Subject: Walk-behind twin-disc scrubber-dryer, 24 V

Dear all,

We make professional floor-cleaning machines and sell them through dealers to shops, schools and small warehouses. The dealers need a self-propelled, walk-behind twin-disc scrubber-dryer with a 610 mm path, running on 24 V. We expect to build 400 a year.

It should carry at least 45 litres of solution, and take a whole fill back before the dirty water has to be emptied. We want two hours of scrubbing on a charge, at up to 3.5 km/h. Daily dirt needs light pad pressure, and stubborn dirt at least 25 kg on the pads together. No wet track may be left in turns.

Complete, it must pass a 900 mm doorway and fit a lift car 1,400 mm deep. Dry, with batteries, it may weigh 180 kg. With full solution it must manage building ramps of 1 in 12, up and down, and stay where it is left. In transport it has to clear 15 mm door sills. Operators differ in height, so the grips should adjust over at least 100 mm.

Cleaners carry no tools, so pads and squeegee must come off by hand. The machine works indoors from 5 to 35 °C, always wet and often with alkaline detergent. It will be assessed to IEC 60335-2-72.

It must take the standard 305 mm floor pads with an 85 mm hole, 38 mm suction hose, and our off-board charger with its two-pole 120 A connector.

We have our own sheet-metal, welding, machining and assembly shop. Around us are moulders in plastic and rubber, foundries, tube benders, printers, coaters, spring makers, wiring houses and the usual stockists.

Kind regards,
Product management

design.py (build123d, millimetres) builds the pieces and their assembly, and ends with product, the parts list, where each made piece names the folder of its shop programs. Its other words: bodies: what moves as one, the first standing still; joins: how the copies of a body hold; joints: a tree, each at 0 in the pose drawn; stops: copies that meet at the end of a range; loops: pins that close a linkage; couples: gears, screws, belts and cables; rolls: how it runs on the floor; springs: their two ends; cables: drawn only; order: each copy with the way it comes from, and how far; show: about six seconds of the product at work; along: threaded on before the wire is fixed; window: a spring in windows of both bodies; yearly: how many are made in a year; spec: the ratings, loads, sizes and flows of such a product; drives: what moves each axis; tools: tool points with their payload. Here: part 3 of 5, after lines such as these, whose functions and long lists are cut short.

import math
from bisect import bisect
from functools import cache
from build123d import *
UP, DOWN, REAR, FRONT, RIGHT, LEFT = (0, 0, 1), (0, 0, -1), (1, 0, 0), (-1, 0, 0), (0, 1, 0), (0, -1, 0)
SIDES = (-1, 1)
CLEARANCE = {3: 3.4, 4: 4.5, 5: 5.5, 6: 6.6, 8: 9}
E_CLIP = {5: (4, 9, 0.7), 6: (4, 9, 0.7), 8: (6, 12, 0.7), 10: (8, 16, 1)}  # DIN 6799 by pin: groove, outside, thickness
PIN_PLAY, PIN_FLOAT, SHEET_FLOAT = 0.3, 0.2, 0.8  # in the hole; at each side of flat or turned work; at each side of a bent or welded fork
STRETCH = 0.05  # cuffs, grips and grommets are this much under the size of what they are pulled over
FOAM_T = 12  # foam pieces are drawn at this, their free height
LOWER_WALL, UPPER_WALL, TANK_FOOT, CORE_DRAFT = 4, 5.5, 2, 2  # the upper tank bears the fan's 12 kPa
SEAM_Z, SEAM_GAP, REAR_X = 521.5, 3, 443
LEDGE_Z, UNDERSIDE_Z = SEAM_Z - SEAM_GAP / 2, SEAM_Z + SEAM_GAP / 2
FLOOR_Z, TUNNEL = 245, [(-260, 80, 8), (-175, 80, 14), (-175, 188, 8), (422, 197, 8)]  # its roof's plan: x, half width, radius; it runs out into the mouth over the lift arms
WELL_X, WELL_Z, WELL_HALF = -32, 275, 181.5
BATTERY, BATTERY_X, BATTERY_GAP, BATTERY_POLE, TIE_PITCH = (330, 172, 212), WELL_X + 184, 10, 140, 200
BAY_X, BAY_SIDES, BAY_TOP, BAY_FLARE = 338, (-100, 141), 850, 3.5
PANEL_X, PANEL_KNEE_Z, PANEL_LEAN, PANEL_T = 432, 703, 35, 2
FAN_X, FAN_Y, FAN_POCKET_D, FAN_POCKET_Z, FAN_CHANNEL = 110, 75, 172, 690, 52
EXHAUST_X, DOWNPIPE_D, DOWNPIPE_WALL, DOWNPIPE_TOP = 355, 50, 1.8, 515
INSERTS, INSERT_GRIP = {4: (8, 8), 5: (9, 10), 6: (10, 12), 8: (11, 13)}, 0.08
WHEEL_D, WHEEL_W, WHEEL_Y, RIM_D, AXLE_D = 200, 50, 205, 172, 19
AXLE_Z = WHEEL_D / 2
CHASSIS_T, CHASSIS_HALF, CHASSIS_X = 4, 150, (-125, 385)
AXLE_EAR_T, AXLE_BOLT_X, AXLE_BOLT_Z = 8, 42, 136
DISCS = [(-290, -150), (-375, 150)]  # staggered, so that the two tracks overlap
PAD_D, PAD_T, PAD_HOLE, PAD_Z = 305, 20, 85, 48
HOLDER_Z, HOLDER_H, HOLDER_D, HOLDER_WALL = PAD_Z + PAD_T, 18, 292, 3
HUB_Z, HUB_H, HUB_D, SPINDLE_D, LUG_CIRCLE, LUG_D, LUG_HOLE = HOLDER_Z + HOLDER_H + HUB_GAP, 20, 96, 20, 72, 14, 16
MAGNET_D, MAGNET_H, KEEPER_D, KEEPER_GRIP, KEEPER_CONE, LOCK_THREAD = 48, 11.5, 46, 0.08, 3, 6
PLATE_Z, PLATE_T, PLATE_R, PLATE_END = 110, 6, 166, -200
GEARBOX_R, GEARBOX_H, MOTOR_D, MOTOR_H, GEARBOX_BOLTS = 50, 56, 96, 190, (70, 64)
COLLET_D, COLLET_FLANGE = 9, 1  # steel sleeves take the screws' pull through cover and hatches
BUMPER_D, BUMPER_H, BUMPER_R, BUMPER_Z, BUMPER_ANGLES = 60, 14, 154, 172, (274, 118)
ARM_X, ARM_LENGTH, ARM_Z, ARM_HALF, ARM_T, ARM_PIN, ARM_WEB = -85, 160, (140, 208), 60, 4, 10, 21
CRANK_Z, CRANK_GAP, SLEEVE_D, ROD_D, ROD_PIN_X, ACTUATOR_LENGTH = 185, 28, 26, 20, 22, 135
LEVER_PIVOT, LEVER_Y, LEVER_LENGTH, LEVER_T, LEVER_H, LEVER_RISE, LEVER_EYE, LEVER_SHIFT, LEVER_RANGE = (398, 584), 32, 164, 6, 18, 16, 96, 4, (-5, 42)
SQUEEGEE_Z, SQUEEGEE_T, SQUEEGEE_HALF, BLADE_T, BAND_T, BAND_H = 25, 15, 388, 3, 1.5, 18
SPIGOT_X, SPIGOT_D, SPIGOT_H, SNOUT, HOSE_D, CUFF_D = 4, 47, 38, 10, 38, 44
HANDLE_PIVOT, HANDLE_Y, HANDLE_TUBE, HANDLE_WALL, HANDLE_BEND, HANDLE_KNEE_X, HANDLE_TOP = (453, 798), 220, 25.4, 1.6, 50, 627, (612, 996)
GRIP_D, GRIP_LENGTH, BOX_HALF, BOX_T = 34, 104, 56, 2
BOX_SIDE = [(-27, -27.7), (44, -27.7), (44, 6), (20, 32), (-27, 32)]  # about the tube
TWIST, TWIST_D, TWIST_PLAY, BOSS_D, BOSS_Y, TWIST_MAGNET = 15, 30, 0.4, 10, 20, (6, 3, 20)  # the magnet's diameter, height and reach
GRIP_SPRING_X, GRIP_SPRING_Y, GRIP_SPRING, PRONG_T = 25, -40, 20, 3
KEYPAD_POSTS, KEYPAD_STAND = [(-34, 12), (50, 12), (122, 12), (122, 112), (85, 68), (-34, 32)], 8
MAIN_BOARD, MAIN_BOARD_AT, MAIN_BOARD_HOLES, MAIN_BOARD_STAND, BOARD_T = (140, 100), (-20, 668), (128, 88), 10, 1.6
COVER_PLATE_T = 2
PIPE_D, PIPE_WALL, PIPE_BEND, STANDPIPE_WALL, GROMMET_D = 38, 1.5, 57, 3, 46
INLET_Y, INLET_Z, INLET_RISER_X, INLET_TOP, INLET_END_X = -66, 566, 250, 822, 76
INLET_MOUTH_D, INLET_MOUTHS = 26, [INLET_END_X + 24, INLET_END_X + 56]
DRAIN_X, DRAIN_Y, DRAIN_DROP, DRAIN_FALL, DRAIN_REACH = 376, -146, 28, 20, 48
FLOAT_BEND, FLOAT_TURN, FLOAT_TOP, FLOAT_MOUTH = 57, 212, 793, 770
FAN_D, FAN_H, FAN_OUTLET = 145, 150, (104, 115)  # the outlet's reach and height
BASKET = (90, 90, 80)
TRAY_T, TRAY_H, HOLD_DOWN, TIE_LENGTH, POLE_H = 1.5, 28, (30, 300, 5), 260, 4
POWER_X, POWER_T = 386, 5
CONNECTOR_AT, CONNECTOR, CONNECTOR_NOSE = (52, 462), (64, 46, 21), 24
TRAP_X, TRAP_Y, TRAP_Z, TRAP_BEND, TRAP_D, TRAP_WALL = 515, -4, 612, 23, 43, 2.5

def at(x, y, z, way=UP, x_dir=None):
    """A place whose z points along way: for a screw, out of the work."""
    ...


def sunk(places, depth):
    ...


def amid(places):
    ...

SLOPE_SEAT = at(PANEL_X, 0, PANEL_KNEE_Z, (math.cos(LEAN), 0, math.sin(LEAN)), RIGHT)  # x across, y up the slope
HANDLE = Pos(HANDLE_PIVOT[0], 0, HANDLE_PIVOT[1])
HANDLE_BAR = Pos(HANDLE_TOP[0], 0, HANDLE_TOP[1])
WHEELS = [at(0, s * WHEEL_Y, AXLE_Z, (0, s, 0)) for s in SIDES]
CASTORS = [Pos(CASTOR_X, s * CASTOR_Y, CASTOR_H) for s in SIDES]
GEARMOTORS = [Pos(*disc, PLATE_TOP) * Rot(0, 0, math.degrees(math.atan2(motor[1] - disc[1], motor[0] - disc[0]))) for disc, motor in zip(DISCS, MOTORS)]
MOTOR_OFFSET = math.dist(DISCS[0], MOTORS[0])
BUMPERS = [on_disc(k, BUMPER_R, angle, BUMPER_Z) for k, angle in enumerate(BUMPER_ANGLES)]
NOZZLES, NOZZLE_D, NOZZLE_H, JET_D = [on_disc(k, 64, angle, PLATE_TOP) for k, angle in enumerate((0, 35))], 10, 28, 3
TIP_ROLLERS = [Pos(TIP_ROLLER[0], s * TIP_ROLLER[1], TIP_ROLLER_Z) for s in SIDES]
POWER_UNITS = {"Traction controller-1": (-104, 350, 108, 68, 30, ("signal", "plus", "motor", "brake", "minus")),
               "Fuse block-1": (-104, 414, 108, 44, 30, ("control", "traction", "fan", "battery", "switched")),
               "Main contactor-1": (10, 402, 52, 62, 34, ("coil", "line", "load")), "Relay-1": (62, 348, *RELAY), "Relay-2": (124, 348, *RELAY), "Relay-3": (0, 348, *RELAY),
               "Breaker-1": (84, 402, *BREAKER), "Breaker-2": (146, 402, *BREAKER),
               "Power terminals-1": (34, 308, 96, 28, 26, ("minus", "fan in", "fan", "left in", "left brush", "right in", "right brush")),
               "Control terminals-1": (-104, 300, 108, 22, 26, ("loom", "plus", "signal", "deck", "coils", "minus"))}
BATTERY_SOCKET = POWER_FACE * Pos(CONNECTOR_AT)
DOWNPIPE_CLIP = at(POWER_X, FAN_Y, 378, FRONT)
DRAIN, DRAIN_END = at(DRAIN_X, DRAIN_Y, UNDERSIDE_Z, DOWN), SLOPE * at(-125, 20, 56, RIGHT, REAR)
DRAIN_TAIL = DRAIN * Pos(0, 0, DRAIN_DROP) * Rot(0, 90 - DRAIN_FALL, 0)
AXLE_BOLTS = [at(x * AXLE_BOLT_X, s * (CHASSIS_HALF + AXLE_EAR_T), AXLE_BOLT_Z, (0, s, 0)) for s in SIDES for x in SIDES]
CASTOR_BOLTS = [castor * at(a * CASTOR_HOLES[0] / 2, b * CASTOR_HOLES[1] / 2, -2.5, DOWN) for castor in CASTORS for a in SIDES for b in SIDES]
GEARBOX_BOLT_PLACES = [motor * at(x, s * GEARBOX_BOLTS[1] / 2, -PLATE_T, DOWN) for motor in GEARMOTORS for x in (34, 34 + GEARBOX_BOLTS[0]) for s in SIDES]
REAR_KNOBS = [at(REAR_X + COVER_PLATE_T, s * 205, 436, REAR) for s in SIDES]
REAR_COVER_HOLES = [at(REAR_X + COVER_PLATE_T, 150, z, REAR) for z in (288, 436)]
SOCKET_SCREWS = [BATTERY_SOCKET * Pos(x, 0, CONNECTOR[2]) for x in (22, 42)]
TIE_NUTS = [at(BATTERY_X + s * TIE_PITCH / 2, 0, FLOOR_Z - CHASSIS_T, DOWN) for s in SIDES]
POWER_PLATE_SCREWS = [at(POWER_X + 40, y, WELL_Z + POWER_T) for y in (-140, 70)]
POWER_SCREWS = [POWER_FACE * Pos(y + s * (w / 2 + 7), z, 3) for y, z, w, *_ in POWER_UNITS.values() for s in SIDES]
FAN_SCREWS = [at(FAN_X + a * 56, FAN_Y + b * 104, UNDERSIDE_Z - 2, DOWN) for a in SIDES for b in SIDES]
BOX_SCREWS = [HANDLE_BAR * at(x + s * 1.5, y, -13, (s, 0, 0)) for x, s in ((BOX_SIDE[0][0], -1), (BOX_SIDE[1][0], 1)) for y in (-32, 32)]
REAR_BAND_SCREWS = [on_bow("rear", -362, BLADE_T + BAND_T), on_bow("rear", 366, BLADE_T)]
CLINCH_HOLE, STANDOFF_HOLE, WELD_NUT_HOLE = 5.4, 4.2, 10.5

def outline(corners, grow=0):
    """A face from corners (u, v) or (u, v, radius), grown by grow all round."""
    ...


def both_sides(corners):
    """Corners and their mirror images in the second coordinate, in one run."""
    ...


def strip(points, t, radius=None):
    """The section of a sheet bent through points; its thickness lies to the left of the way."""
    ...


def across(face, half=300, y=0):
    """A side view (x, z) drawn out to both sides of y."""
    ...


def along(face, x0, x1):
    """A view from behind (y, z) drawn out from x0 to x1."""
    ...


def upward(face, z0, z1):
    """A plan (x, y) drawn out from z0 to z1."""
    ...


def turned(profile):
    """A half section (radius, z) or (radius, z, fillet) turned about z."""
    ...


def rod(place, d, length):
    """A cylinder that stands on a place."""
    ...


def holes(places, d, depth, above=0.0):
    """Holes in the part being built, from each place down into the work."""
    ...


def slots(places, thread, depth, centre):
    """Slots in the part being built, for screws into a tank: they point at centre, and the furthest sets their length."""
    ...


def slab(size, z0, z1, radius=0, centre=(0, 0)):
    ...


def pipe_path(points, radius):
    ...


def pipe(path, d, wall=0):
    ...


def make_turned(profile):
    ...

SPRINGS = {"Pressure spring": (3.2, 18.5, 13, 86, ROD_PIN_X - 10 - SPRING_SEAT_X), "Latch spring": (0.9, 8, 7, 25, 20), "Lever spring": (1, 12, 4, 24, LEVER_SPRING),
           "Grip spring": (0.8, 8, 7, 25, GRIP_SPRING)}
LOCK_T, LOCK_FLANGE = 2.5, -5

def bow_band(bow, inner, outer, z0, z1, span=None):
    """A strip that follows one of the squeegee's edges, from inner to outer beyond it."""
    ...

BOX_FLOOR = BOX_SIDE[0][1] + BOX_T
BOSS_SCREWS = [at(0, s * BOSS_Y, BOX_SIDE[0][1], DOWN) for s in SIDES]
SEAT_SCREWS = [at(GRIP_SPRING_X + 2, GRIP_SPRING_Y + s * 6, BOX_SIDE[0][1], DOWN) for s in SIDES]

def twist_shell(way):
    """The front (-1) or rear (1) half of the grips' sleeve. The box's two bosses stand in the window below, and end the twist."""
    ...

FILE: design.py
def make_rear_shell():
    """Its fork squeezes the spring either way, and its boss carries the magnet past the sensor."""
    (d, height, reach), r, half = TWIST_MAGNET, SPRINGS["Grip spring"][1] / 2, GRIP_SPRING / 2
    with BuildPart() as part:
        add(twist_shell(1))
        with BuildSketch(Plane.XZ.offset(-GRIP_SPRING_Y)):
            add(outline(both_sides([(2, half + 4), (GRIP_SPRING_X + r + 0.5, half + 3, 1), (GRIP_SPRING_X + r + 0.5, half), (GRIP_SPRING_X - r - 3, half), (GRIP_SPRING_X - r, 0, 15)])))
            Circle(TWIST_D / 2 - 1, mode=Mode.SUBTRACT)
        extrude(amount=PRONG_T / 2, both=True)
        add(rod(at(TWIST_D / 2 - 1.5, 0, 0, REAR), d + 4, reach - TWIST_D / 2 + 1.5))
        holes([at(reach, 0, 0, REAR)], d + 0.2, height)
    return part.part


def make_spring_seat():
    """Holds both ends of the grips' spring, on each side of the fork."""
    x, y, d, half = GRIP_SPRING_X, GRIP_SPRING_Y, SPRINGS["Grip spring"][1] + 0.6, GRIP_SPRING / 2
    with BuildPart() as part:
        add(slab((17, 20), BOX_FLOOR, half + 4, 2, (x + 2.5, y)))
        add(slab((d + 8, d), -half, half, d / 2 - 0.1, (x - 4, y)), mode=Mode.SUBTRACT)
        add(slab((16, PRONG_T + 1.2), BOX_FLOOR + 4, half + 4, 0, (x, y)), mode=Mode.SUBTRACT)
        holes(sunk(SEAT_SCREWS, BOX_T), 2.4, 10)
    return part.part


def box_end(way):
    """The switch box's side, parted at the tube: the tray's half (-1) or the lid's (1)."""
    with BuildPart() as part:
        add(across(outline([(x, z, 1.5) for x, z in BOX_SIDE]), BOX_T / 2))
        add(slab((120, 10), *sorted((way * 0.2, way * 50))), mode=Mode.INTERSECT)
        holes([at(0, BOX_T / 2, 0, RIGHT)], TWIST_D + 1.2, BOX_T)
    return part.part


def make_tray_end():
    return box_end(-1)


def make_lid_end():
    return box_end(1)


SENSOR_STAND = 6
SENSOR_POSTS = [at(30, s * 22, BOX_SIDE[0][1]) for s in SIDES]


def make_box_tray():
    (x0, z0), (x1, _) = BOX_SIDE[:2]
    with BuildPart() as part:
        add(across(strip([(x0, -2), (x0, z0), (x1, z0), (x1, -2)], BOX_T), BOX_HALF - BOX_T))
        holes([HANDLE_BAR.inverse() * place for place in BOX_SCREWS], CLINCH_HOLE, BOX_T + 2)
        holes(SENSOR_POSTS, STANDOFF_HOLE, 0, BOX_T)
        holes(BOSS_SCREWS, CLEARANCE[5], BOX_T)
        holes(SEAT_SCREWS, CLEARANCE[3], BOX_T)
    return part.part


def make_box_lid():
    with BuildPart() as part:
        add(across(strip([(BOX_SIDE[0][0], BOX_SIDE[0][1] + 2), *BOX_SIDE[:1:-1], (BOX_SIDE[1][0], BOX_SIDE[1][1] + 2)], 1.5, 1.5), BOX_HALF))
        holes([HANDLE_BAR.inverse() * place for place in BOX_SCREWS], CLEARANCE[4], 1.5)
    return part.part


def make_rear_cover():
    """Closes the battery well; its upper edge dips under the hoses."""
    edge = [(-194, 200), (194, 200), (194, 256, 2), (220, 256, 4), (220, 454, 4), (192, 454, 2), (192, 505, 6), (150, 507, 30), (116, 497, 20), (63, 450, 40), (20, 414, 30), (-172, 414, 12), (-186, 454, 4),
            (-220, 454, 4), (-220, 256, 4), (-194, 256, 2)]
    with BuildPart() as part:
        add(across(strip([(REAR_X, 520), (REAR_X, 246), (REAR_X + 6, 224)], COVER_PLATE_T), 230))
        add(along(outline(edge), REAR_X - 1, REAR_X + 20), mode=Mode.INTERSECT)
        slots(REAR_KNOBS, 6, COVER_PLATE_T, amid(REAR_KNOBS))
        holes(REAR_COVER_HOLES, CLEARANCE[5], COVER_PLATE_T)
    return part.part


# ---- Batteries, air and water
def make_power_plate():
    """Its foot stops short of the cables' way, and a tab on top carries the battery's socket."""
    edge = [(-175, WELL_Z - 1), (101, WELL_Z - 1), (101, 324, 6), (178, 324, 6), (178, 440, 6), (112, 440, 6), (112, 488, 6), (36, 488, 6), (36, 440, 6), (-175, 440, 6)]
    with BuildPart() as part:
        add(across(strip([(POWER_X, 490), (POWER_X, WELL_Z), (POWER_X + 50, WELL_Z)], POWER_T, 8), 180))
        add(along(outline(edge), POWER_X - 1, POWER_X + 51), mode=Mode.INTERSECT)
        slots(POWER_PLATE_SCREWS, 5, POWER_T, amid(POWER_PLATE_SCREWS))
        holes(sunk(POWER_SCREWS, 3) + sunk(SOCKET_SCREWS, CONNECTOR[2]), 5, POWER_T)
        holes([DOWNPIPE_CLIP], 4, POWER_T)
    return part.part


def make_battery_tray():
    """The tie bolts pass through it, and its turned-up ends stop the batteries fore and aft."""
    half = BATTERY[0] / 2 + 2 * TRAY_T
    with BuildPart() as part:
        add(across(strip([(-half, TRAY_H), (-half, 0), (half, 0), (half, TRAY_H)], TRAY_T), BATTERY[1] + 2))
        holes([Pos(s * TIE_PITCH / 2, 0, TRAY_T) for s in SIDES], CLEARANCE[8], TRAY_T)
    return part.part


def make_hold_down():
    """Lies across both batteries; a tie bolt between them draws it down to the chassis."""
    with BuildPart() as part:
        add(slab(HOLD_DOWN[:2], 0, HOLD_DOWN[2], 6))
        holes([Pos(0, 0, HOLD_DOWN[2])], CLEARANCE[8], HOLD_DOWN[2])
    return part.part


def make_fan_plate():
    """Presses the fan up onto its gasket and carries the exhaust pipe; the motor draws dry cooling air through the hole."""
    tail = EXHAUST_X - FAN_X
    with BuildPart() as part:
        add(upward(outline(both_sides([(-68, 112, 8), (68, 112, 8), (68, 32, 20), (tail + 28, 32, 16)])), -2, 0))
        holes([Pos(0, 0, 0)], 50, 2)
        holes([Pos(tail, 0, 0)], PIPE_D + PIN_PLAY, 2)
        slots([Pos(-FAN_X, -FAN_Y, -UNDERSIDE_Z) * place for place in FAN_SCREWS], 5, 2, Pos())
    return part.part


def make_ring(inner, outer, height):
    return make_turned([(inner / 2, 0), (outer / 2, 0), (outer / 2, height), (inner / 2, height)])


FAN_Z = (FAN_POCKET_Z + UNDERSIDE_Z - FAN_H) / 2  # between two foam rings, each squeezed by 29%, half from either face


def make_fan_gasket():
    return make_ring(56, 88, FOAM_T)


def make_fan_cushion():
    return make_ring(50, 82, FOAM_T)


# The fan's wet air goes through a cuff and a pipe into the downpipe, and out under the chassis; the pipe lifts out of the downpipe when the tank is tipped
EXHAUST_Z, EXHAUST_CUFF = FAN_Z + FAN_OUTLET[1], 40
EXHAUST_PATH = [(FAN_X + FAN_OUTLET[0] + 2, FAN_Y, EXHAUST_Z), (EXHAUST_X, FAN_Y, EXHAUST_Z), (EXHAUST_X, FAN_Y, DOWNPIPE_TOP - 15)]


def make_exhaust_pipe():
    with BuildPart() as part:
        add(pipe(pipe_path(EXHAUST_PATH, PIPE_BEND), PIPE_D, PIPE_WALL))
    return part.part


def make_downpipe():
    return make_ring(DOWNPIPE_D - 2 * DOWNPIPE_WALL, DOWNPIPE_D, DOWNPIPE_TOP - FLOOR_Z)


INLET_PATH = [(BAY_X + 34, INLET_Y, INLET_Z), (INLET_RISER_X, INLET_Y, INLET_Z), (INLET_RISER_X, INLET_Y, INLET_TOP), (INLET_END_X, INLET_Y, INLET_TOP)]
FLOAT_PIPE = Pos(FAN_X, FAN_Y, 0) * Rot(0, 0, FLOAT_TURN)


def inlet_body(inset=0):
    (x0, y, z0), *bends, (x1, _, z1) = INLET_PATH
    return pipe(pipe_path([(x0 - inset, y, z0), *bends, (x1 + inset, y, z1)], PIPE_BEND), PIPE_D - 2 * inset)


def float_body(inset=0):
    with BuildLine() as path:
        Line((0, 0, FAN_POCKET_Z - 4 + inset), (0, 0, FLOAT_TOP))
        ThreePointArc((0, 0, FLOAT_TOP), (FLOAT_BEND, 0, FLOAT_TOP + FLOAT_BEND), (2 * FLOAT_BEND, 0, FLOAT_TOP))
        Line((2 * FLOAT_BEND, 0, FLOAT_TOP), (2 * FLOAT_BEND, 0, FLOAT_MOUTH + inset))
    return pipe(path.wire(), PIPE_D - 2 * inset)


# The standpipes' openings: place, diameter, depth
STANDPIPE_BORE = 28
INLET_PORTS = [(at(*INLET_PATH[0], REAR), STANDPIPE_BORE, STANDPIPE_WALL + 1), *[(at(x, INLET_Y, INLET_TOP - PIPE_D / 2, DOWN), INLET_MOUTH_D, PIPE_D / 2 - 2) for x in INLET_MOUTHS]]
FLOAT_PORTS = [(at(x, 0, z, DOWN), STANDPIPE_BORE, STANDPIPE_WALL + 1) for x, z in ((0, FAN_POCKET_Z - 4), (2 * FLOAT_BEND, FLOAT_MOUTH))]


def standpipe(body, ports):
    """Moulded of the tank's own plastic, and welded into its wall all round."""
    with BuildPart() as part:
        add(body())
        add(body(STANDPIPE_WALL), mode=Mode.SUBTRACT)
        for place, d, depth in ports:
            holes([place], d, depth, 1)
    return part.part


def make_inlet_pipe():
    """Its end is shut: the stream breaks there, and leaves downward into the basket."""
    return standpipe(inlet_body, INLET_PORTS)


def make_float_pipe():
    return standpipe(float_body, FLOAT_PORTS)


BASKET_HANG = 62  # the pipe's axis over the basket's floor; the rim stands as high as the pipe's top
BASKET_PLACE = Pos(INLET_MOUTHS[-1] + 22, INLET_Y, INLET_TOP - BASKET_HANG)


def make_debris_basket():
    """A folded sieve round the inlet's mouths, which slides forward off the pipe; x = 0 is its rear wall."""
    length, width, height = BASKET
    with BuildPart() as part:
        add(across(strip([(-length, height), (-length, 0), (0, 0), (0, BASKET_HANG + 30)], 1), width / 2 - 2))
        add(along(strip([(-width / 2, height), (-width / 2, 0), (width / 2, 0), (width / 2, height)], 1), 3 - length, -3))
        add([slab((length - 24, 3), 0, 1, 1.4, (-length / 2, y)) for y in range(-32, 33, 8)], mode=Mode.SUBTRACT)
        add([at(-length / 2, -width / 2, z, LEFT) * slab((length - 24, 3), -1, 0, 1.4) for z in range(12, 45, 8)], mode=Mode.SUBTRACT)  # the air leaves away from the float
        holes([at(0, 0, BASKET_HANG, REAR)], GROMMET_D, 1)
    return part.part


TRAP_TOP_BEND, TRAP_LOW_BEND, TRAP_MOUTH, TRAP_NECK, TRAP_BORE = 70, 62, 122, 24, 31


def trap_body(inset=0):
    """The S-shaped trap; it holds the water that would run back when the fan stops."""
    r, start, end = TRAP_BEND, TRAP_NECK + 6, TRAP_MOUTH - TRAP_NECK - 6
    with BuildLine() as path:
        Line((0, 0, start), (0, 0, TRAP_TOP_BEND))
        ThreePointArc((0, 0, TRAP_TOP_BEND), (0, r, TRAP_TOP_BEND + r), (0, 2 * r, TRAP_TOP_BEND))
        Line((0, 2 * r, TRAP_TOP_BEND), (0, 2 * r, TRAP_LOW_BEND))
        ThreePointArc((0, 2 * r, TRAP_LOW_BEND), (0, 3 * r, TRAP_LOW_BEND - r), (0, 4 * r, TRAP_LOW_BEND))
        Line((0, 4 * r, TRAP_LOW_BEND), (0, 4 * r, end))
    neck = turned([(0, -inset), (HOSE_D / 2 - inset, -inset), (HOSE_D / 2 - inset, -TRAP_NECK), (TRAP_D / 2 - inset, -start), (0, -start)])
    with BuildPart() as part:
        add(pipe(path.wire(), TRAP_D - 2 * inset))
        add([place * neck for place in TRAP_ENDS])
    return part.solid()


TRAP_ENDS = [at(0, 0, 0, DOWN), at(0, 4 * TRAP_BEND, TRAP_MOUTH)]


def make_trap():
    with BuildPart() as part:
        add(trap_body())
        add(trap_body(TRAP_WALL), mode=Mode.SUBTRACT)
        holes(TRAP_ENDS, TRAP_BORE, TRAP_WALL + 1)
    return part.part


FLANGES = {"ISO7380-2": {5: (11.8, 1)}, "DIN6921": {8: (18, 1.2)}}  # under heads that bridge a slot or a wide hole: diameter and thickness


@cache
def make_screw(kind, d, length):
    """The head bears on z = 0."""
    with BuildPart() as part:
        add(turned([(0, -length), (d / 2 - 0.4, -length), (d / 2, 0.4 - length), (d / 2, 0), (0, 0)]))
        if kind in FLANGES:
            add(rod(Pos(), *FLANGES[kind][d]))
        if kind in ("ISO4017", "DIN931", "DIN6921"):
            flats, height = ({8: (13, 8.1)} if kind == "DIN6921" else {6: (10, 4), 8: (13, 5.3)})[d]
            with BuildSketch():
                RegularPolygon(flats / 2, 6, major_radius=False)
            extrude(amount=height)
        else:
            head, height, key = {"ISO4762": {5: (8.5, 5, 4), 6: (10, 6, 5)}, "ISO7380": {3: (5.7, 1.65, 2), 4: (7.6, 2.2, 2.5), 5: (9.5, 2.75, 3), 6: (10.5, 3.3, 4), 8: (14, 4.4, 5)}}[kind.removesuffix("-2")][d]
            crown = [(head / 2, height)] if kind == "ISO4762" else [(head / 2, 0.15 * height), (0.44 * head, 0.5 * height), (0.22 * head, height)]
            add(turned([(0, 0), (head / 2, 0), *crown, (0, height)]))
            with BuildSketch(Plane.XY.offset(height)):
                RegularPolygon(key / 2, 6, major_radius=False)
            extrude(amount=-0.55 * height, mode=Mode.SUBTRACT)
    return part.part


def make_nut(d):
    """ISO 7040."""
    flats, height, top = {5: (8, 4.7, 6.2), 6: (10, 5.2, 7), 8: (13, 6.8, 9.2)}[d]
    with BuildPart() as part:
        with BuildSketch():
            RegularPolygon(flats / 2, 6, major_radius=False)
        extrude(amount=height)
        add(rod(Pos(), flats - 1.5, top))
        holes([Pos(0, 0, top)], d, top)
    return part.part


def make_clinch_nut():
    """M4; its body stands on z = 0."""
    return make_turned([(2, -0.9), (CLINCH_HOLE / 2, -0.9), (CLINCH_HOLE / 2, 0), (3.95, 0), (3.95, 2), (2, 2)])


def make_weld_nut():
    """DIN 929 M8; its pilot goes into the sheet under z = 0."""
    with BuildPart() as part:
        with BuildSketch():
            RegularPolygon(7, 6, major_radius=False)
        extrude(amount=5.6)
        add(rod(Pos(0, 0, -0.9), WELD_NUT_HOLE - 0.1, 0.9))
        holes([Pos(0, 0, 5.6)], 8, 6.5)
    return part.part


def make_magnet_screw():
    """ISO 10642 M8 x 25, down from the head's top at z = 0."""
    with BuildPart() as part:
        add(turned([(0, -25), (3.6, -25), (4, -24.6), (4, -4.96), (8.96, 0), (0, 0)]))
        with BuildSketch():
            RegularPolygon(2.5, 6, major_radius=False)
        extrude(amount=-3, mode=Mode.SUBTRACT)
    return part.part


def make_lock_screw():
    """DIN 653 M6 x 10; the knurled head bears on z = 0."""
    return make_turned([(0, -10), (2.6, -10), (3, -9.6), (3, 0), (11.5, 0), (12, 0.5), (12, 4.5), (11.5, 5), (0, 5)])


def make_tapping_screw():
    """2.9 x 9.5, pan head."""
    with BuildPart() as part:
        add(turned([(0, -9.5), (1.45, -7.5), (1.45, 0), (2.75, 0), (2.75, 2.4, 1.4), (0, 2.4)]))
        add([Rot(0, 0, a) * slab((3, 0.7), 1, 2.4) for a in (0, 90)], mode=Mode.SUBTRACT)
    return part.part


def make_board_spacer():
    """A rubber bobbin with a stud below and a thread above: the tank's wall may flex under it, and the board stays flat."""
    return make_turned([(0, -8), (2, -8), (2, 0), (5, 0), (5, MAIN_BOARD_STAND), (2, MAIN_BOARD_STAND), (2, MAIN_BOARD_STAND - 5), (0, MAIN_BOARD_STAND - 5)])


LOOP_AT = (11, 0, 3)


def make_loom_clip():
    """A P-clip for a 4 mm lead, which runs along y."""
    with BuildPart() as part:
        add(slab((16, 10), 0, 2, 0, (3, 0)))
        add(rod(Pos(LOOP_AT) * at(0, -5, 0, RIGHT), 5.8, 10))
        holes([Pos(LOOP_AT) * at(0, 5, 0, RIGHT)], 4, 10)
        holes([Pos(0, 0, 2)], CLEARANCE[5], 2)
    return part.part


def make_collet(length):
    """A flanged steel sleeve; the flange stands on z = 0."""
    return make_turned([(3.2, -length), (COLLET_D / 2, -length), (COLLET_D / 2, 0), (6, 0), (6, COLLET_FLANGE), (3.2, COLLET_FLANGE)])


def make_buffer():
    return make_turned([(0, -8), (2.5, -8), (2.5, 0), (10, 0), (9, SEAM_GAP), (0, SEAM_GAP)])


def make_bonded_nut():
    """An M4 nut on a plate that is glued to a wall at z = 0."""
    with BuildPart() as part:
        add(slab((20, 12), 0, 1.2, 2))
        with BuildSketch(Plane.XY.offset(1.2)):
            RegularPolygon(3.5, 6, major_radius=False)
        extrude(amount=3.2)
        holes([Pos(0, 0, 4.4)], 4, 4.4)
    return part.part


def make_e_clip(pin):
    groove, outside, t = E_CLIP[pin]
    with BuildPart() as part:
        add(make_ring(groove, outside, t))
        add(upward(outline(both_sides([(0.1 * groove, 0.42 * groove), (outside, 0.6 * groove)])), 0, t), mode=Mode.SUBTRACT)
    return part.part


def make_insert(thread):
    d, length = INSERTS[thread]
    return make_turned([(thread / 2, 0), ((d + INSERT_GRIP) / 2, 0), ((d + INSERT_GRIP) / 2, 0.4 - length), (d / 2 - 0.3, -length), (thread / 2, -length)])


SHOULDER_SCREWS = {6: (5, 9.5, 10, 4.5), 8: (6, 11, 13, 5.5)}  # ISO 7379 by shoulder: thread and its length, head and its height


def make_shoulder_screw(d, length):
    """The shoulder bears on z = 0."""
    thread, reach, head, height = SHOULDER_SCREWS[d]
    return make_turned([(0, -reach), (thread / 2, -reach), (thread / 2, 0), (d / 2 - 0.02, 0), (d / 2 - 0.02, length), (head / 2, length), (head / 2, length + height), (0, length + height)])


def make_bush():
    return make_turned([(ARM_PIN / 2 + 0.05, 1), (9, 1), (9, 0), (ARM_PIN / 2 + 1, 0), (ARM_PIN / 2 + 1, -6), (ARM_PIN / 2 + 0.05, -6)])


def make_dowel(d, length):
    c = d / 10
    return make_turned([(0, 0), (d / 2 - c, 0), (d / 2, c), (d / 2, length - c), (d / 2 - c, length), (0, length)])


def make_star_knob(d, thread, length, height):
    with BuildPart() as part:
        with BuildSketch(Plane.XY.offset(0.45 * height)):
            Circle(d / 2)
            with PolarLocations(0.62 * d, 7):
                Circle(0.19 * d, mode=Mode.SUBTRACT)
        extrude(amount=0.55 * height)
        chamfer(part.edges().group_by(Axis.Z)[-1], 0.03 * d)
        add(rod(Pos(), 0.48 * d, height / 2))
        add(rod(Pos(0, 0, -length), thread, length))
        holes([Pos(0, 0, height)], 0.42 * d, 1.5)
    return part.part


# ---- Bought units
def make_transaxle_case():
    with BuildPart() as part:
        add(rod(at(0, -196, 0, RIGHT), 40, 392))
        with BuildSketch(Plane.XZ.offset(48)):
            Circle(54)
            with Locations((92, 4)):
                Circle(46)
            add(outline([(0, -50), (92, -40), (92, 48), (0, 52)]))
        extrude(amount=64)
        ear = outline([(-26, -18, 8), (26, -18, 8), (AXLE_BOLT_X + 14, 24, 8), (AXLE_BOLT_X + 14, 50, 8), (-AXLE_BOLT_X - 14, 50, 8), (-AXLE_BOLT_X - 14, 24, 8)])
        add([across(ear, AXLE_EAR_T / 2, s * (CHASSIS_HALF + AXLE_EAR_T / 2)) for s in SIDES])
        holes([at(0, s * 196, 0, (0, s, 0)) for s in SIDES], AXLE_D + 0.06, 80)
        holes([Pos(0, 0, -AXLE_Z) * place for place in AXLE_BOLTS], CLEARANCE[8], AXLE_EAR_T)
    return part.part


TRANSAXLE_MOTOR, TRANSAXLE_MOTOR_H, BRAKE_H = at(92, -48, AXLE_Z + 4, RIGHT), 152, 32


def make_transaxle_motor():
    return make_turned([(0, 0), (44, 0), (44, 10), (41, 10), (41, 126), (42.5, 126), (42.5, TRANSAXLE_MOTOR_H, 5), (0, TRANSAXLE_MOTOR_H)])


def make_parking_brake():
    """On the motor's rear shaft: springs apply it and the controller lifts it; its lever frees it for pushing."""
    with BuildPart() as part:
        add(turned([(0, 0), (38, 0), (38, 6), (34, 6), (34, 12), (38, 12), (38, BRAKE_H, 3), (0, BRAKE_H)]))
        add(Rot(0, 0, 20) * slab((44, 10), 18, 22, 4, (54, 0)))
    return part.part


def make_half_shaft():
    """z = 0 is the shoulder that the wheel is drawn against."""
    with BuildPart() as part:
        add(turned([(0, -88.8), (AXLE_D / 2, -88.8), (AXLE_D / 2, -8.5), (13, -8.5), (13, 0), (AXLE_D / 2 - 0.02, 0), (AXLE_D / 2 - 0.02, 37.7), (AXLE_D / 2 - 0.8, 38.5), (0, 38.5)]))
        add(slab((6, 6), 5, 33, 0, (AXLE_D / 2 - 0.5, 0)), mode=Mode.SUBTRACT)
        holes([Pos(0, 0, 38.5)], 8, 22)
    return part.part


def make_key(length):
    with BuildPart() as part:
        add(slab((6, 6), 0, length))  # DIN 6885
    return part.part


def make_wheel_centre():
    rim, w = RIM_D / 2, WHEEL_W
    with BuildPart() as part:
        add(turned([(AXLE_D / 2, 0), (19, 0), (20, 30, 3), (rim - 8, 38, 3), (rim - 6, 1), (rim, 1), (rim, w, 1), (rim - 6, w, 1), (rim - 8, w - 5, 2), (26, w - 3, 4), (20, 39, 2), (AXLE_D / 2, 39)]))
        add(slab((12.3, 6), 0, 39, 0, (6.15, 0)), mode=Mode.SUBTRACT)
    return part.part


def make_tyre():
    return make_turned([(RIM_D / 2, 2), (WHEEL_D / 2, 3, 6), (WHEEL_D / 2, WHEEL_W - 3, 6), (RIM_D / 2, WHEEL_W - 2)])


def make_castor_plate():
    with BuildPart() as part:
        add(slab((77, 67), -2.5, 0, 6))
        add(rod(Pos(0, 0, -10), 50, 7.5))
        holes([CASTORS[0].inverse() * place for place in CASTOR_BOLTS[:4]], 8.2, 2.5)
    return part.part


def castor_fork(top, trail, drop, gap, t, race, axle):
    with BuildPart() as part:
        side = outline([(-race / 2 + 4, top), (race / 2, top), (trail + 1.3 * axle, drop - axle, axle), (trail - axle, drop - 1.3 * axle, axle)])
        add([across(side, t / 2, s * (gap + t) / 2) for s in SIDES])
        add(rod(Pos(0, 0, top - t), race, t))
        add(rod(at(trail, -gap / 2 - t - 2, drop, RIGHT), axle, gap + 2 * t + 4))
    return part.part


def castor_wheel(d, width, hub, axle):
    return make_turned([(axle / 2 + 0.05, -hub / 2), (axle, -hub / 2), (axle, 3 - width / 2), (0.36 * d, 3 - width / 2), (0.37 * d, -width / 2), (d / 2, -width / 2, width / 4), (d / 2, width / 2, width / 4),
                        (0.37 * d, width / 2), (0.36 * d, width / 2 - 3), (axle, width / 2 - 3), (axle, hub / 2), (axle / 2 + 0.05, hub / 2)])


def make_castor_stem():
    return make_turned([(0, -5), (14, -5), (14, 0), (3, 0), (3, 11), (0, 11)])


def make_actuator_case():
    """z runs from the rear pin toward the rod, y along the pin."""
    with BuildPart() as part:
        add(slab((20, 21), -10, 14, 3))
        add(slab((42, 82), 14, 44, 18, (0, 20)))
        add(rod(Pos(0, 0, 44), 33, ACTUATOR_LENGTH - 64))
        add(rod(Pos(0, 39, 44), 38, 58))
        holes([Pos(0, 0, ACTUATOR_LENGTH - 20)], ROD_D + 0.1, 80)
        holes([at(0, 11, 0, RIGHT)], 6.2, 22)
    return part.part


def make_actuator_rod():
    with BuildPart() as part:
        add(turned([(0, -99), (ROD_D / 2, -99), (ROD_D / 2, 9.5), (ROD_D / 2 - 0.5, 10), (0, 10)]))
        holes([at(0, 11, 0, RIGHT)], 6.15, 22)
    return part.part


def make_gearbox():
    """x runs from the spindle to the motor."""
    with BuildPart() as part:
        with BuildSketch():
            with Locations((MOTOR_OFFSET / 2, 0)):
                SlotCenterToCenter(MOTOR_OFFSET, 2 * GEARBOX_R)
        extrude(amount=GEARBOX_H)
        fillet(part.edges().group_by(Axis.Z)[-1], 2)
        add(rod(Pos(0, 0, -PLATE_T), 39.7, PLATE_T))
        holes([at(0, 0, -PLATE_T, DOWN)], 26.06, 50)
        holes([GEARMOTORS[0].inverse() * place for place in sunk(GEARBOX_BOLT_PLACES[:4], PLATE_T)], 8, 16)
    return part.part


def make_brush_motor():
    r = MOTOR_D / 2
    return make_turned([(0, 0), (r, 0), (r, 14), (r - 2, 14), (r - 2, MOTOR_H - 36), (r, MOTOR_H - 36), (r, MOTOR_H - 6, 8), (16, MOTOR_H - 6), (16, MOTOR_H), (0, MOTOR_H)])


def make_spindle():
    """z = 0 is the hub's underside."""
    with BuildPart() as part:
        add(turned([(0, 0.5), (SPINDLE_D / 2 - 0.8, 0.5), (SPINDLE_D / 2 - 0.02, 1.3), (SPINDLE_D / 2 - 0.02, HUB_H), (13, HUB_H), (13, PLATE_Z - HUB_Z + 49.8), (0, PLATE_Z - HUB_Z + 49.8)]))
        add(slab((6, 6), 3, 19, 0, (SPINDLE_D / 2 - 0.5, 0)), mode=Mode.SUBTRACT)
        holes([at(0, 0, 0.5, DOWN)], 8, 20)
    return part.part


def make_disc_magnet():
    """A pot magnet; its screw also draws the hub up to the spindle's shoulder. z = 0 is its face."""
    return make_turned([(8.96, 0), (MAGNET_D / 2 - 1, 0), (MAGNET_D / 2, -1), (MAGNET_D / 2, -MAGNET_H), (4.25, -MAGNET_H), (4.25, -4.71)])


def make_pad():
    low = LOCK_FLANGE + PAD_T
    return make_turned([(PAD_HOLE / 2, PAD_T), (PAD_HOLE / 2, low), (57, low), (68, 0), (PAD_D / 2, 0, 3), (PAD_D / 2, PAD_T, 3)])


def make_fan_case():
    """Two fan stages over a motor; the air leaves by the outlet along x, and none of it passes the motor."""
    r = FAN_D / 2
    with BuildPart() as part:
        add(turned([(0, 0), (44, 0, 4), (46, 76), (r, 80, 3), (r, FAN_H, 8), (20, FAN_H), (20, FAN_H - 3), (r - 3, FAN_H - 3, 5), (r - 3, 84), (5.05, 84), (5.05, 20), (0, 20)]))
        add(rod(at(r - 3, 0, FAN_OUTLET[1], REAR), PIPE_D, FAN_OUTLET[0] - r + 3))
        holes([at(FAN_OUTLET[0], 0, FAN_OUTLET[1], REAR)], PIPE_D - 2 * PIPE_WALL, FAN_OUTLET[0] - r + 8)
    return part.part


def make_fan_rotor():
    with BuildPart() as part:
        add(rod(Pos(0, 0, 20.2), 10, 108))
        for z in (88, 120):
            add(rod(Pos(0, 0, z), FAN_D - 20, 1.5))
            add([Rot(0, 0, a) * Pos(38, 0, z) * Rot(0, 0, 35) * slab((40, 1.2), 0, 18) for a in range(0, 360, 45)])
    return part.part


def make_grommet(wall, bore=PIPE_D * (1 - STRETCH), hole=GROMMET_D, lip=3):
    a, b = bore / 2, hole / 2
    return make_turned([(a, lip), (b + lip, lip), (b + lip, 0), (b, 0), (b, -wall), (b + 2 * lip / 3, -wall), (b, -wall - lip), (a, -wall - lip)])


CAGE_SCREW = at(28, 7, 15, RIGHT)


def make_float_cage():
    """Its slit collar is clamped on the pipe's mouth at z = 0; the ball shuts the seat when the water lifts it."""
    with BuildPart() as part:
        add(turned([(PIPE_D / 2, 22), (PIPE_D / 2 + 3, 22), (PIPE_D / 2 + 3, 2), (28, -2), (28, -74, 4), (0, -74), (0, -71), (25, -71), (25, -8), (16, -3), (16, 0), (PIPE_D / 2, 0)]))
        add([Rot(0, 0, a) * slab((70, 9), -64, -14) for a in range(0, 180, 30)], mode=Mode.SUBTRACT)
        add(slab((13, 16), 8, 22, 2, (26.5, -1)))
        add(slab((40, 2), 3, 22, 0, (20, 0)), mode=Mode.SUBTRACT)
        holes([CAGE_SCREW], CLEARANCE[4], 7)
        holes([CAGE_SCREW], 4, 16)
    return part.part


def make_ball(d):
    with BuildPart() as part:
        Sphere(d / 2)
    return part.part


def make_lever_ball():
    with BuildPart() as part:
        Sphere(13)
        add(slab((18, LEVER_T - 0.06), -5, 5, 0, (-5, 0)), mode=Mode.SUBTRACT)  # driven onto the lever
    return part.part


def make_battery():
    """Sealed, so that it neither gasses nor spills."""
    length, width, height = BATTERY
    with BuildPart() as part:
        add(slab((length - 4, width - 4), 0, height - 22, 6))
        add(slab((length, width), height - 22, height, 7))
        add([rod(Pos(s * BATTERY_POLE, 0, height), 17, POLE_H) for s in SIDES])
        holes(POLE_TOPS, 8, 13)
    return part.part


POLE_TOPS, LUG_T, LUG_REACH = [Pos(s * BATTERY_POLE, 0, BATTERY[2] + POLE_H) for s in SIDES], 2, 30


def make_pole_lug():
    """Its barrel points along x."""
    with BuildPart() as part:
        add(slab((24, 16), 0, LUG_T, 7, (4, 0)))
        add(rod(at(12, 0, 4.5, REAR), 9, LUG_REACH - 12))
        holes([Pos(0, 0, LUG_T)], 8.4, LUG_T)
    return part.part


def make_main_fuse():
    """A cube fuse on a bar that is bolted to the pole; the cable leaves along x."""
    with BuildPart() as part:
        add(slab((36, 16), 0, LUG_T, 7, (10, 0)))
        add(slab((18, 21), -3, 12, 2, (LUG_REACH - 9, 0)))
        holes([Pos(0, 0, LUG_T)], 8.4, LUG_T)
    return part.part


def make_pole_cap():
    """Pushed over the bolt's head, down to the battery's top; the lug's sleeved barrel leaves along x."""
    with BuildPart() as part:
        add(turned([(9, -POLE_H), (11, -POLE_H), (11, 10, 3), (0, 10), (0, 7.5), (7.1, 7.5), (7.1, 3), (9, 2.4)]))
        add(slab((12, 16.6), -POLE_H, LUG_T + 0.3, 0, (6, 0)), mode=Mode.SUBTRACT)
    return part.part


def make_connector():
    """One of the battery connector's two like halves; its leads leave along x."""
    length, width, height = CONNECTOR
    with BuildPart() as part:
        add(slab((length, width), 0, height, 3, ((length - CONNECTOR_NOSE) / 2, 0)))
        add(slab((CONNECTOR_NOSE + 1, width), height / 2, height, 0, (-0.5, 0)), mode=Mode.SUBTRACT)
        holes([BATTERY_SOCKET.inverse() * place for place in SOCKET_SCREWS], CLEARANCE[5], height)
    return part.part


def make_module(name):
    """An electric unit with two ears and a row of terminals along its upper edge."""
    _, _, width, height, depth, terminals = POWER_UNITS[name]
    with BuildPart() as part:
        add(slab((width + 26, min(height, 22)), 0, 3, 3))
        add(slab((width, height), 0, depth - 5, 3))
        add([rod(Pos(x, height / 2 - 8, depth - 5), 6, 5) for x in terminal_row(width, len(terminals))])
        holes([Pos(s * (width / 2 + 7), 0, 3) for s in SIDES], CLEARANCE[5], 3)
    return part.part


def terminal_row(width, count):
    return [(k - (count - 1) / 2) * (width - 4) / count for k in range(count)]

def make_drain_spigot():
    """An elbow that is welded into the tank's floor, flush inside."""
    tail = DRAIN.inverse() * DRAIN_TAIL
    path = pipe_path([(0, 0, -UPPER_WALL), tail.position, (tail * Pos(0, 0, DRAIN_REACH)).position], HOSE_D / 2 + 3)
    with BuildPart() as part:
        add(pipe(path, HOSE_D, STANDPIPE_WALL))
        add(make_ring(HOSE_D - 2, HOSE_D + 8, 3))
    return part.part


NOZZLE_STUD = 5


def make_nozzle():
    """Its jet meters the flow, so that both pads get the same: up to 0.8 litres a minute each."""
    with BuildPart() as part:
        add(turned([(JET_D / 2, -NOZZLE_STUD), (NOZZLE_D / 2, -NOZZLE_STUD), (NOZZLE_D / 2, NOZZLE_H - 3), (NOZZLE_D / 2 - 0.8, NOZZLE_H), (3.5, NOZZLE_H), (3.5, -2), (JET_D / 2, -2)]))
        with BuildSketch():
            RegularPolygon(7, 6, major_radius=False)
            Circle(NOZZLE_D / 2, mode=Mode.SUBTRACT)
        extrude(amount=4)
    return part.part


def make_tee_nozzle():
    """Feeds its own pad, and passes the rest on to the other."""
    with BuildPart() as part:
        add(make_nozzle())
        add(rod(at(0, 0, 11, LEFT), 10, 22))
        holes([at(0, -22, 11, LEFT)], 6, 22)
        holes([Pos(0, 0, NOZZLE_H)], 7, NOZZLE_H)
    return part.part


def make_level_outlet():
    """An elbow; its tail points along x."""
    with BuildPart() as part:
        add(turned([(0, -LOWER_WALL), (8, -LOWER_WALL), (8, 0), (13, 0), (13, 3), (11, 3), (11, 32, 4), (0, 32)]))
        add(rod(at(0, 0, 20, REAR), 16, 28))
        holes([at(0, 0, -LOWER_WALL, DOWN)], 12.4, 31)
        holes([at(28, 0, 20, REAR)], 12, 28)
    return part.part


COCK_LENGTH = 42


def make_outlet_cock():
    """In line, out of the tank's lowest wall; its handle hangs below."""
    with BuildPart() as part:
        add(turned([(0, -LOWER_WALL), (10, -LOWER_WALL), (10, 0), (12, 0), (12, 26, 3), (5, 26), (5, COCK_LENGTH), (0, COCK_LENGTH)]))
        add(rod(at(0, 0, 15, LEFT, UP), 8, 24))
        add(Pos(0, -26, 15) * slab((8, 4), -14, 14, 1.5))
        holes([Pos(0, 0, COCK_LENGTH)], 7, COCK_LENGTH + LOWER_WALL)
    return part.part


def make_water_unit(bowl):
    """In line along x, screwed to the chassis' flange at y = 0; the bowl of a strainer, or the coil of a valve, hangs below."""
    with BuildPart() as part:
        add(slab((44, 46), -11, 20, 3, (0, -23)))
        add(rod(at(-36, -30, 0, REAR), 10, 72))
        add(rod(at(0, -27, -11, DOWN), *bowl))
        holes([at(36, -30, 0, REAR)], 7, 72)
        holes([at(a * 16, 0, 12, RIGHT) for a in SIDES], 5, 10)
    return part.part


def make_switch_front(head):
    """The part of a panel switch that goes in from the front."""
    return make_turned([(0, -18), (11, -18), (11, 0), *head])


def make_switch_back(depth):
    """Its ring nut and contact block."""
    with BuildPart() as part:
        add(turned([(11, -PANEL_T), (14.5, -PANEL_T), (14.5, -18.5), (11, -18.5)]))
        add(slab((30, 30), -depth, -18.5, 2))
    return part.part


def make_selector_knob():
    with BuildPart() as part:
        add(make_switch_front([(15, 0), (15, 7, 1), (13, 7), (13, 13, 1), (0, 13)]))
        add(Rot(0, 0, -40) * slab((30, 7), 12, 24, 3))
    return part.part


def make_key_lock():
    """With its key in, and the tag and bead that hang from it."""
    with BuildPart() as part:
        add(make_switch_front([(14, 0), (14, 8, 2), (8, 8), (8, 11), (0, 11)]))
        add(slab((2.4, 20), 10, 34, 1))
        add(slab((15, 66), 30, 32, 3, (0, -38)))
        add(Pos(0, -80, 31) * Solid.make_sphere(15))
    return part.part


def make_display():
    """128 x 64 dots; z = 0 is the front of its board."""
    with BuildPart() as part:
        add(slab((93, 70), -BOARD_T, 0))
        add(slab((83, 50), 0, 7.6))
        add(slab((71, 39), 7.6, KEYPAD_STAND + PANEL_T - 0.5, 1.6))
        holes([Pos(a * 44, b * 32.5) for a in SIDES for b in SIDES], 3.2, BOARD_T)
    return part.part


def make_grip_sensor():
    """Its Hall element faces the sleeve's magnet, 2 mm away."""
    with BuildPart() as part:
        add(slab((14, 54), -2, 0, 2))
        add(slab((16, 32), -2, 26, 2))
        holes([Pos(0, s * 22) for s in SIDES], CLEARANCE[3], 2)
    return part.part


def make_pipe_clip(d, stand):
    """A sprung clip on a foot; the pipe runs along y, stand above the foot."""
    with BuildPart() as part:
        add(rod(at(0, -7, stand, RIGHT), d + 4, 14))
        add(slab((16, 14), 0, stand))
        holes([at(0, 7, stand, RIGHT)], d, 14)
        add(slab((d - 2.4, 14), stand, stand + d), mode=Mode.SUBTRACT)
        holes([Pos(0, 0, stand)], 8.5, stand - 3)
        holes([Pos(0, 0, 3)], CLEARANCE[4], 3)
    return part.part


def make_drain_end():
    """The drain hose's end: a screw-down cock with a spout to the side. Shut, it holds the tank's vacuum."""
    spout = at(0, 0, 44, (0.72, 0.22, 0.62))
    with BuildPart() as part:
        add(turned([(0, -18), (HOSE_D / 2, -18), (HOSE_D / 2, 0), (21, 0), (21, 104, 3), (0, 104)]))
        add(rod(spout, 38, 62))
        with BuildSketch(Plane.XY.offset(104)):
            Circle(20)
            with PolarLocations(21, 14):
                Circle(3, mode=Mode.SUBTRACT)
        extrude(amount=16)
        add(rod(spout, 32, 63), mode=Mode.SUBTRACT)
        holes([at(0, 0, -18, DOWN)], 32, 100)
    return part.part


def make_level_valve():
    """The end of the level tube: a cock with a socket that takes a hose."""
    return make_turned([(6, -40), (9, -40), (9, -20), (14, -20), (14, 32.7), (13, 32.7), (13, 47.3), (14, 47.3), (14, 58), (16, 58), (16, 74), (20, 76), (20, 104, 2), (9, 104), (9, 70), (6, 70)])


def make_hose(points, ways, pitch, cuffs):
    """A corrugated 38 mm hose with a plain cuff at each end."""
    path = Edge.make_spline([Vector(p) for p in points], [Vector(w).normalized() for w in ways])
    length, r = path.length, HOSE_D / 2
    ribs = round((length - sum(cuffs)) / pitch) * 2
    stations = [(0, r + 3), (cuffs[0] - 1, r + 3), *[(cuffs[0] + k * (length - sum(cuffs)) / ribs, r + (2.6 if k % 2 else 0.2)) for k in range(ribs + 1)], (length - cuffs[1] + 1, r + 3), (length, r + 3)]
    cuff = r * (1 - STRETCH)
    bore = [(0, cuff), (cuffs[0] - 2, cuff), *[(s, r - 2) for s, _ in stations[2:-2:4]], (length - cuffs[1] + 2, cuff), (length, cuff)]

    def skin(rows):
        rings, side = [], Vector(RIGHT)
        for s, radius in rows:
            if s < cuffs[0]:
                way, centre = path % 0, path @ 0 + (path % 0) * (s - cuffs[0])
            elif s > length - cuffs[1]:
                way, centre = path % 1, path @ 1 + (path % 1) * (s - length + cuffs[1])
            else:
                way, centre = path % (t := (s - cuffs[0]) / (length - sum(cuffs))), path @ t
            side = (side - way * side.dot(way)).normalized()
            rings.append(Wire.make_circle(radius, Plane(centre, side, way)))
        return Solid.make_loft(rings, ruled=True)
    outer, inner = skin(stations), skin(bore)
    ends = [[face for face in solid.faces() if face.geom_type == GeomType.PLANE] for solid in (outer, inner)]
    rims = [Face(a.outer_wire(), [b.outer_wire()]) for a, b in zip(*ends)]
    with BuildPart() as part:
        add(Solid(Shell([*rims, *[face for solid in (outer, inner) for face in solid.faces() if face.geom_type != GeomType.PLANE]])).fix(), clean=False)
    return part.part


def make_hose_clamp():
    """A 9 mm band, drawn shut by a worm in the housing."""
    r = HOSE_D / 2 + 3
    with BuildPart() as part:
        add(make_ring(2 * r, 2 * r + 1.4, 9))
        add(slab((8.6, 14), 0, 9, 2, (r + 4.5, 0)))
        with BuildSketch(Plane(at(r + 5, 7, 4.5, RIGHT))):
            RegularPolygon(3.5, 6, major_radius=False)
        extrude(amount=6)
    return part.part


def make_drain_hose():
    end, way = (DRAIN_END * Pos(0, 0, -22)).position, Plane(DRAIN_END).z_dir
    start = (DRAIN_TAIL * Pos(0, 0, DRAIN_REACH + 2)).position
    return make_hose([start, (458, -146, 461), (505, -142, 444), (548, -124, 482), (556, -110, 552), (536, -114, 632), end], [Plane(DRAIN_TAIL).z_dir, way], 6, (24, 22))


def make_suction_hose():
    return make_hose([(BAY_X + 36, INLET_Y, INLET_Z), (412, -62, 528), (452, -50, 482), (492, -40, 424), (512, -12, 384), (518, 22, 414), (518, 18, 488), (TRAP_X, TRAP_Y, TRAP_Z - 42)], [REAR, UP], 11, (26, 62))


def make_wire_hook():
    """The lift wire's loop slips out of it when the yoke is down."""
    with BuildPart() as part:
        add(turned([(0, -13), (3, -13), (3, 0), (8, 0), (7, 4), (0, 4)]))
        add(at(0, 0, 11, RIGHT) * Solid.make_torus(7, 2.2))
        add(slab((8, 8), 6, 10.5, 0, (-8, 0)), mode=Mode.SUBTRACT)
    return part.part


def make_tension_spring(length):
    """Between the middles of its two eyes, along x."""
    with BuildPart() as part:
        add(at(9, 0, 0, REAR) * make_ring(6.6, 9, length - 18))
        for x, way in ((0, 1), (length, -1)):
            add(Pos(x, 0, -0.6) * make_ring(6.2, 8.6, 1.2))
            add(slab((6, 8), -0.6, 0.6, 0, (x + way * 6.8, 0)))
    return part.part


def make_band_latch():
    """A toggle on the rear band; its bail goes round the screw at the body's end."""
    out, middle = BLADE_T + BAND_T, SQUEEGEE_Z + SQUEEGEE_T / 2
    with BuildPart() as part:
        add(bow_band("rear", out, out + 3, middle - 7, middle + 7, (280, 340)))
        add(bow_band("rear", out + 3, out + 10, middle - 8, middle + 8, (272, 318)))
        add([bow_band("rear", out + 0.3, out + 3.3, middle + z - 1, middle + z + 1, (330, 372)) for z in (-5.6, 5.6)])
        add(REAR_BAND_SCREWS[1] * slab((2.4, 13.2), 1.8, 4.8, 0, (5.45, 0)))
    return part.part


# ---- Screws: standard, thread, length, and where their heads bear
BUMPER_TOPS, TIP_TOPS = ([place * Pos(0, 0, BUMPER_H - 3.6) for place in places] for places in (BUMPERS, TIP_ROLLERS))
WHEEL_WASHERS = [wheel * Pos(0, 0, 39) for wheel in WHEELS]
DISC_MAGNETS = [at(*disc, HUB_Z - MAGNET_H, DOWN) for disc in DISCS]
LOCK_SCREWS = [at(*disc, HOLDER_Z - LOCK_T, DOWN) for disc in DISCS]
HANDLE_HUBS = [HANDLE * at(0, s * HANDLE_Y, 0, (0, s, 0)) for s in SIDES]
KEYPAD_FACE = SLOPE_SEAT * Pos(0, 0, -KEYPAD_STAND - BOARD_T)
FLOAT_CAGE = FLOAT_PIPE * Pos(2 * FLOAT_BEND, 0, FLOAT_MOUTH)
SPRING_EYE_Z = (90.8, 89.4)
BATTERIES = [Pos(BATTERY_X, s * (BATTERY[1] + BATTERY_GAP) / 2, WELL_Z + TRAY_T) * Rot(0, 0, 90 - 90 * s) for s in SIDES]
HOLD_DOWNS = [Pos(nut.position.X, 0, WELL_Z + TRAY_T + BATTERY[2]) for nut in TIE_NUTS]
# The poles, each with x along its cable: the left battery's plus, the two ends of the link, the right battery's minus
POLES = [BATTERIES[k] * POLE_TOPS[end] * Rot(0, 0, turn) for k, end, turn in ((0, 0, 180), (0, 1, -90), (1, 0, -90), (1, 1, 90))]
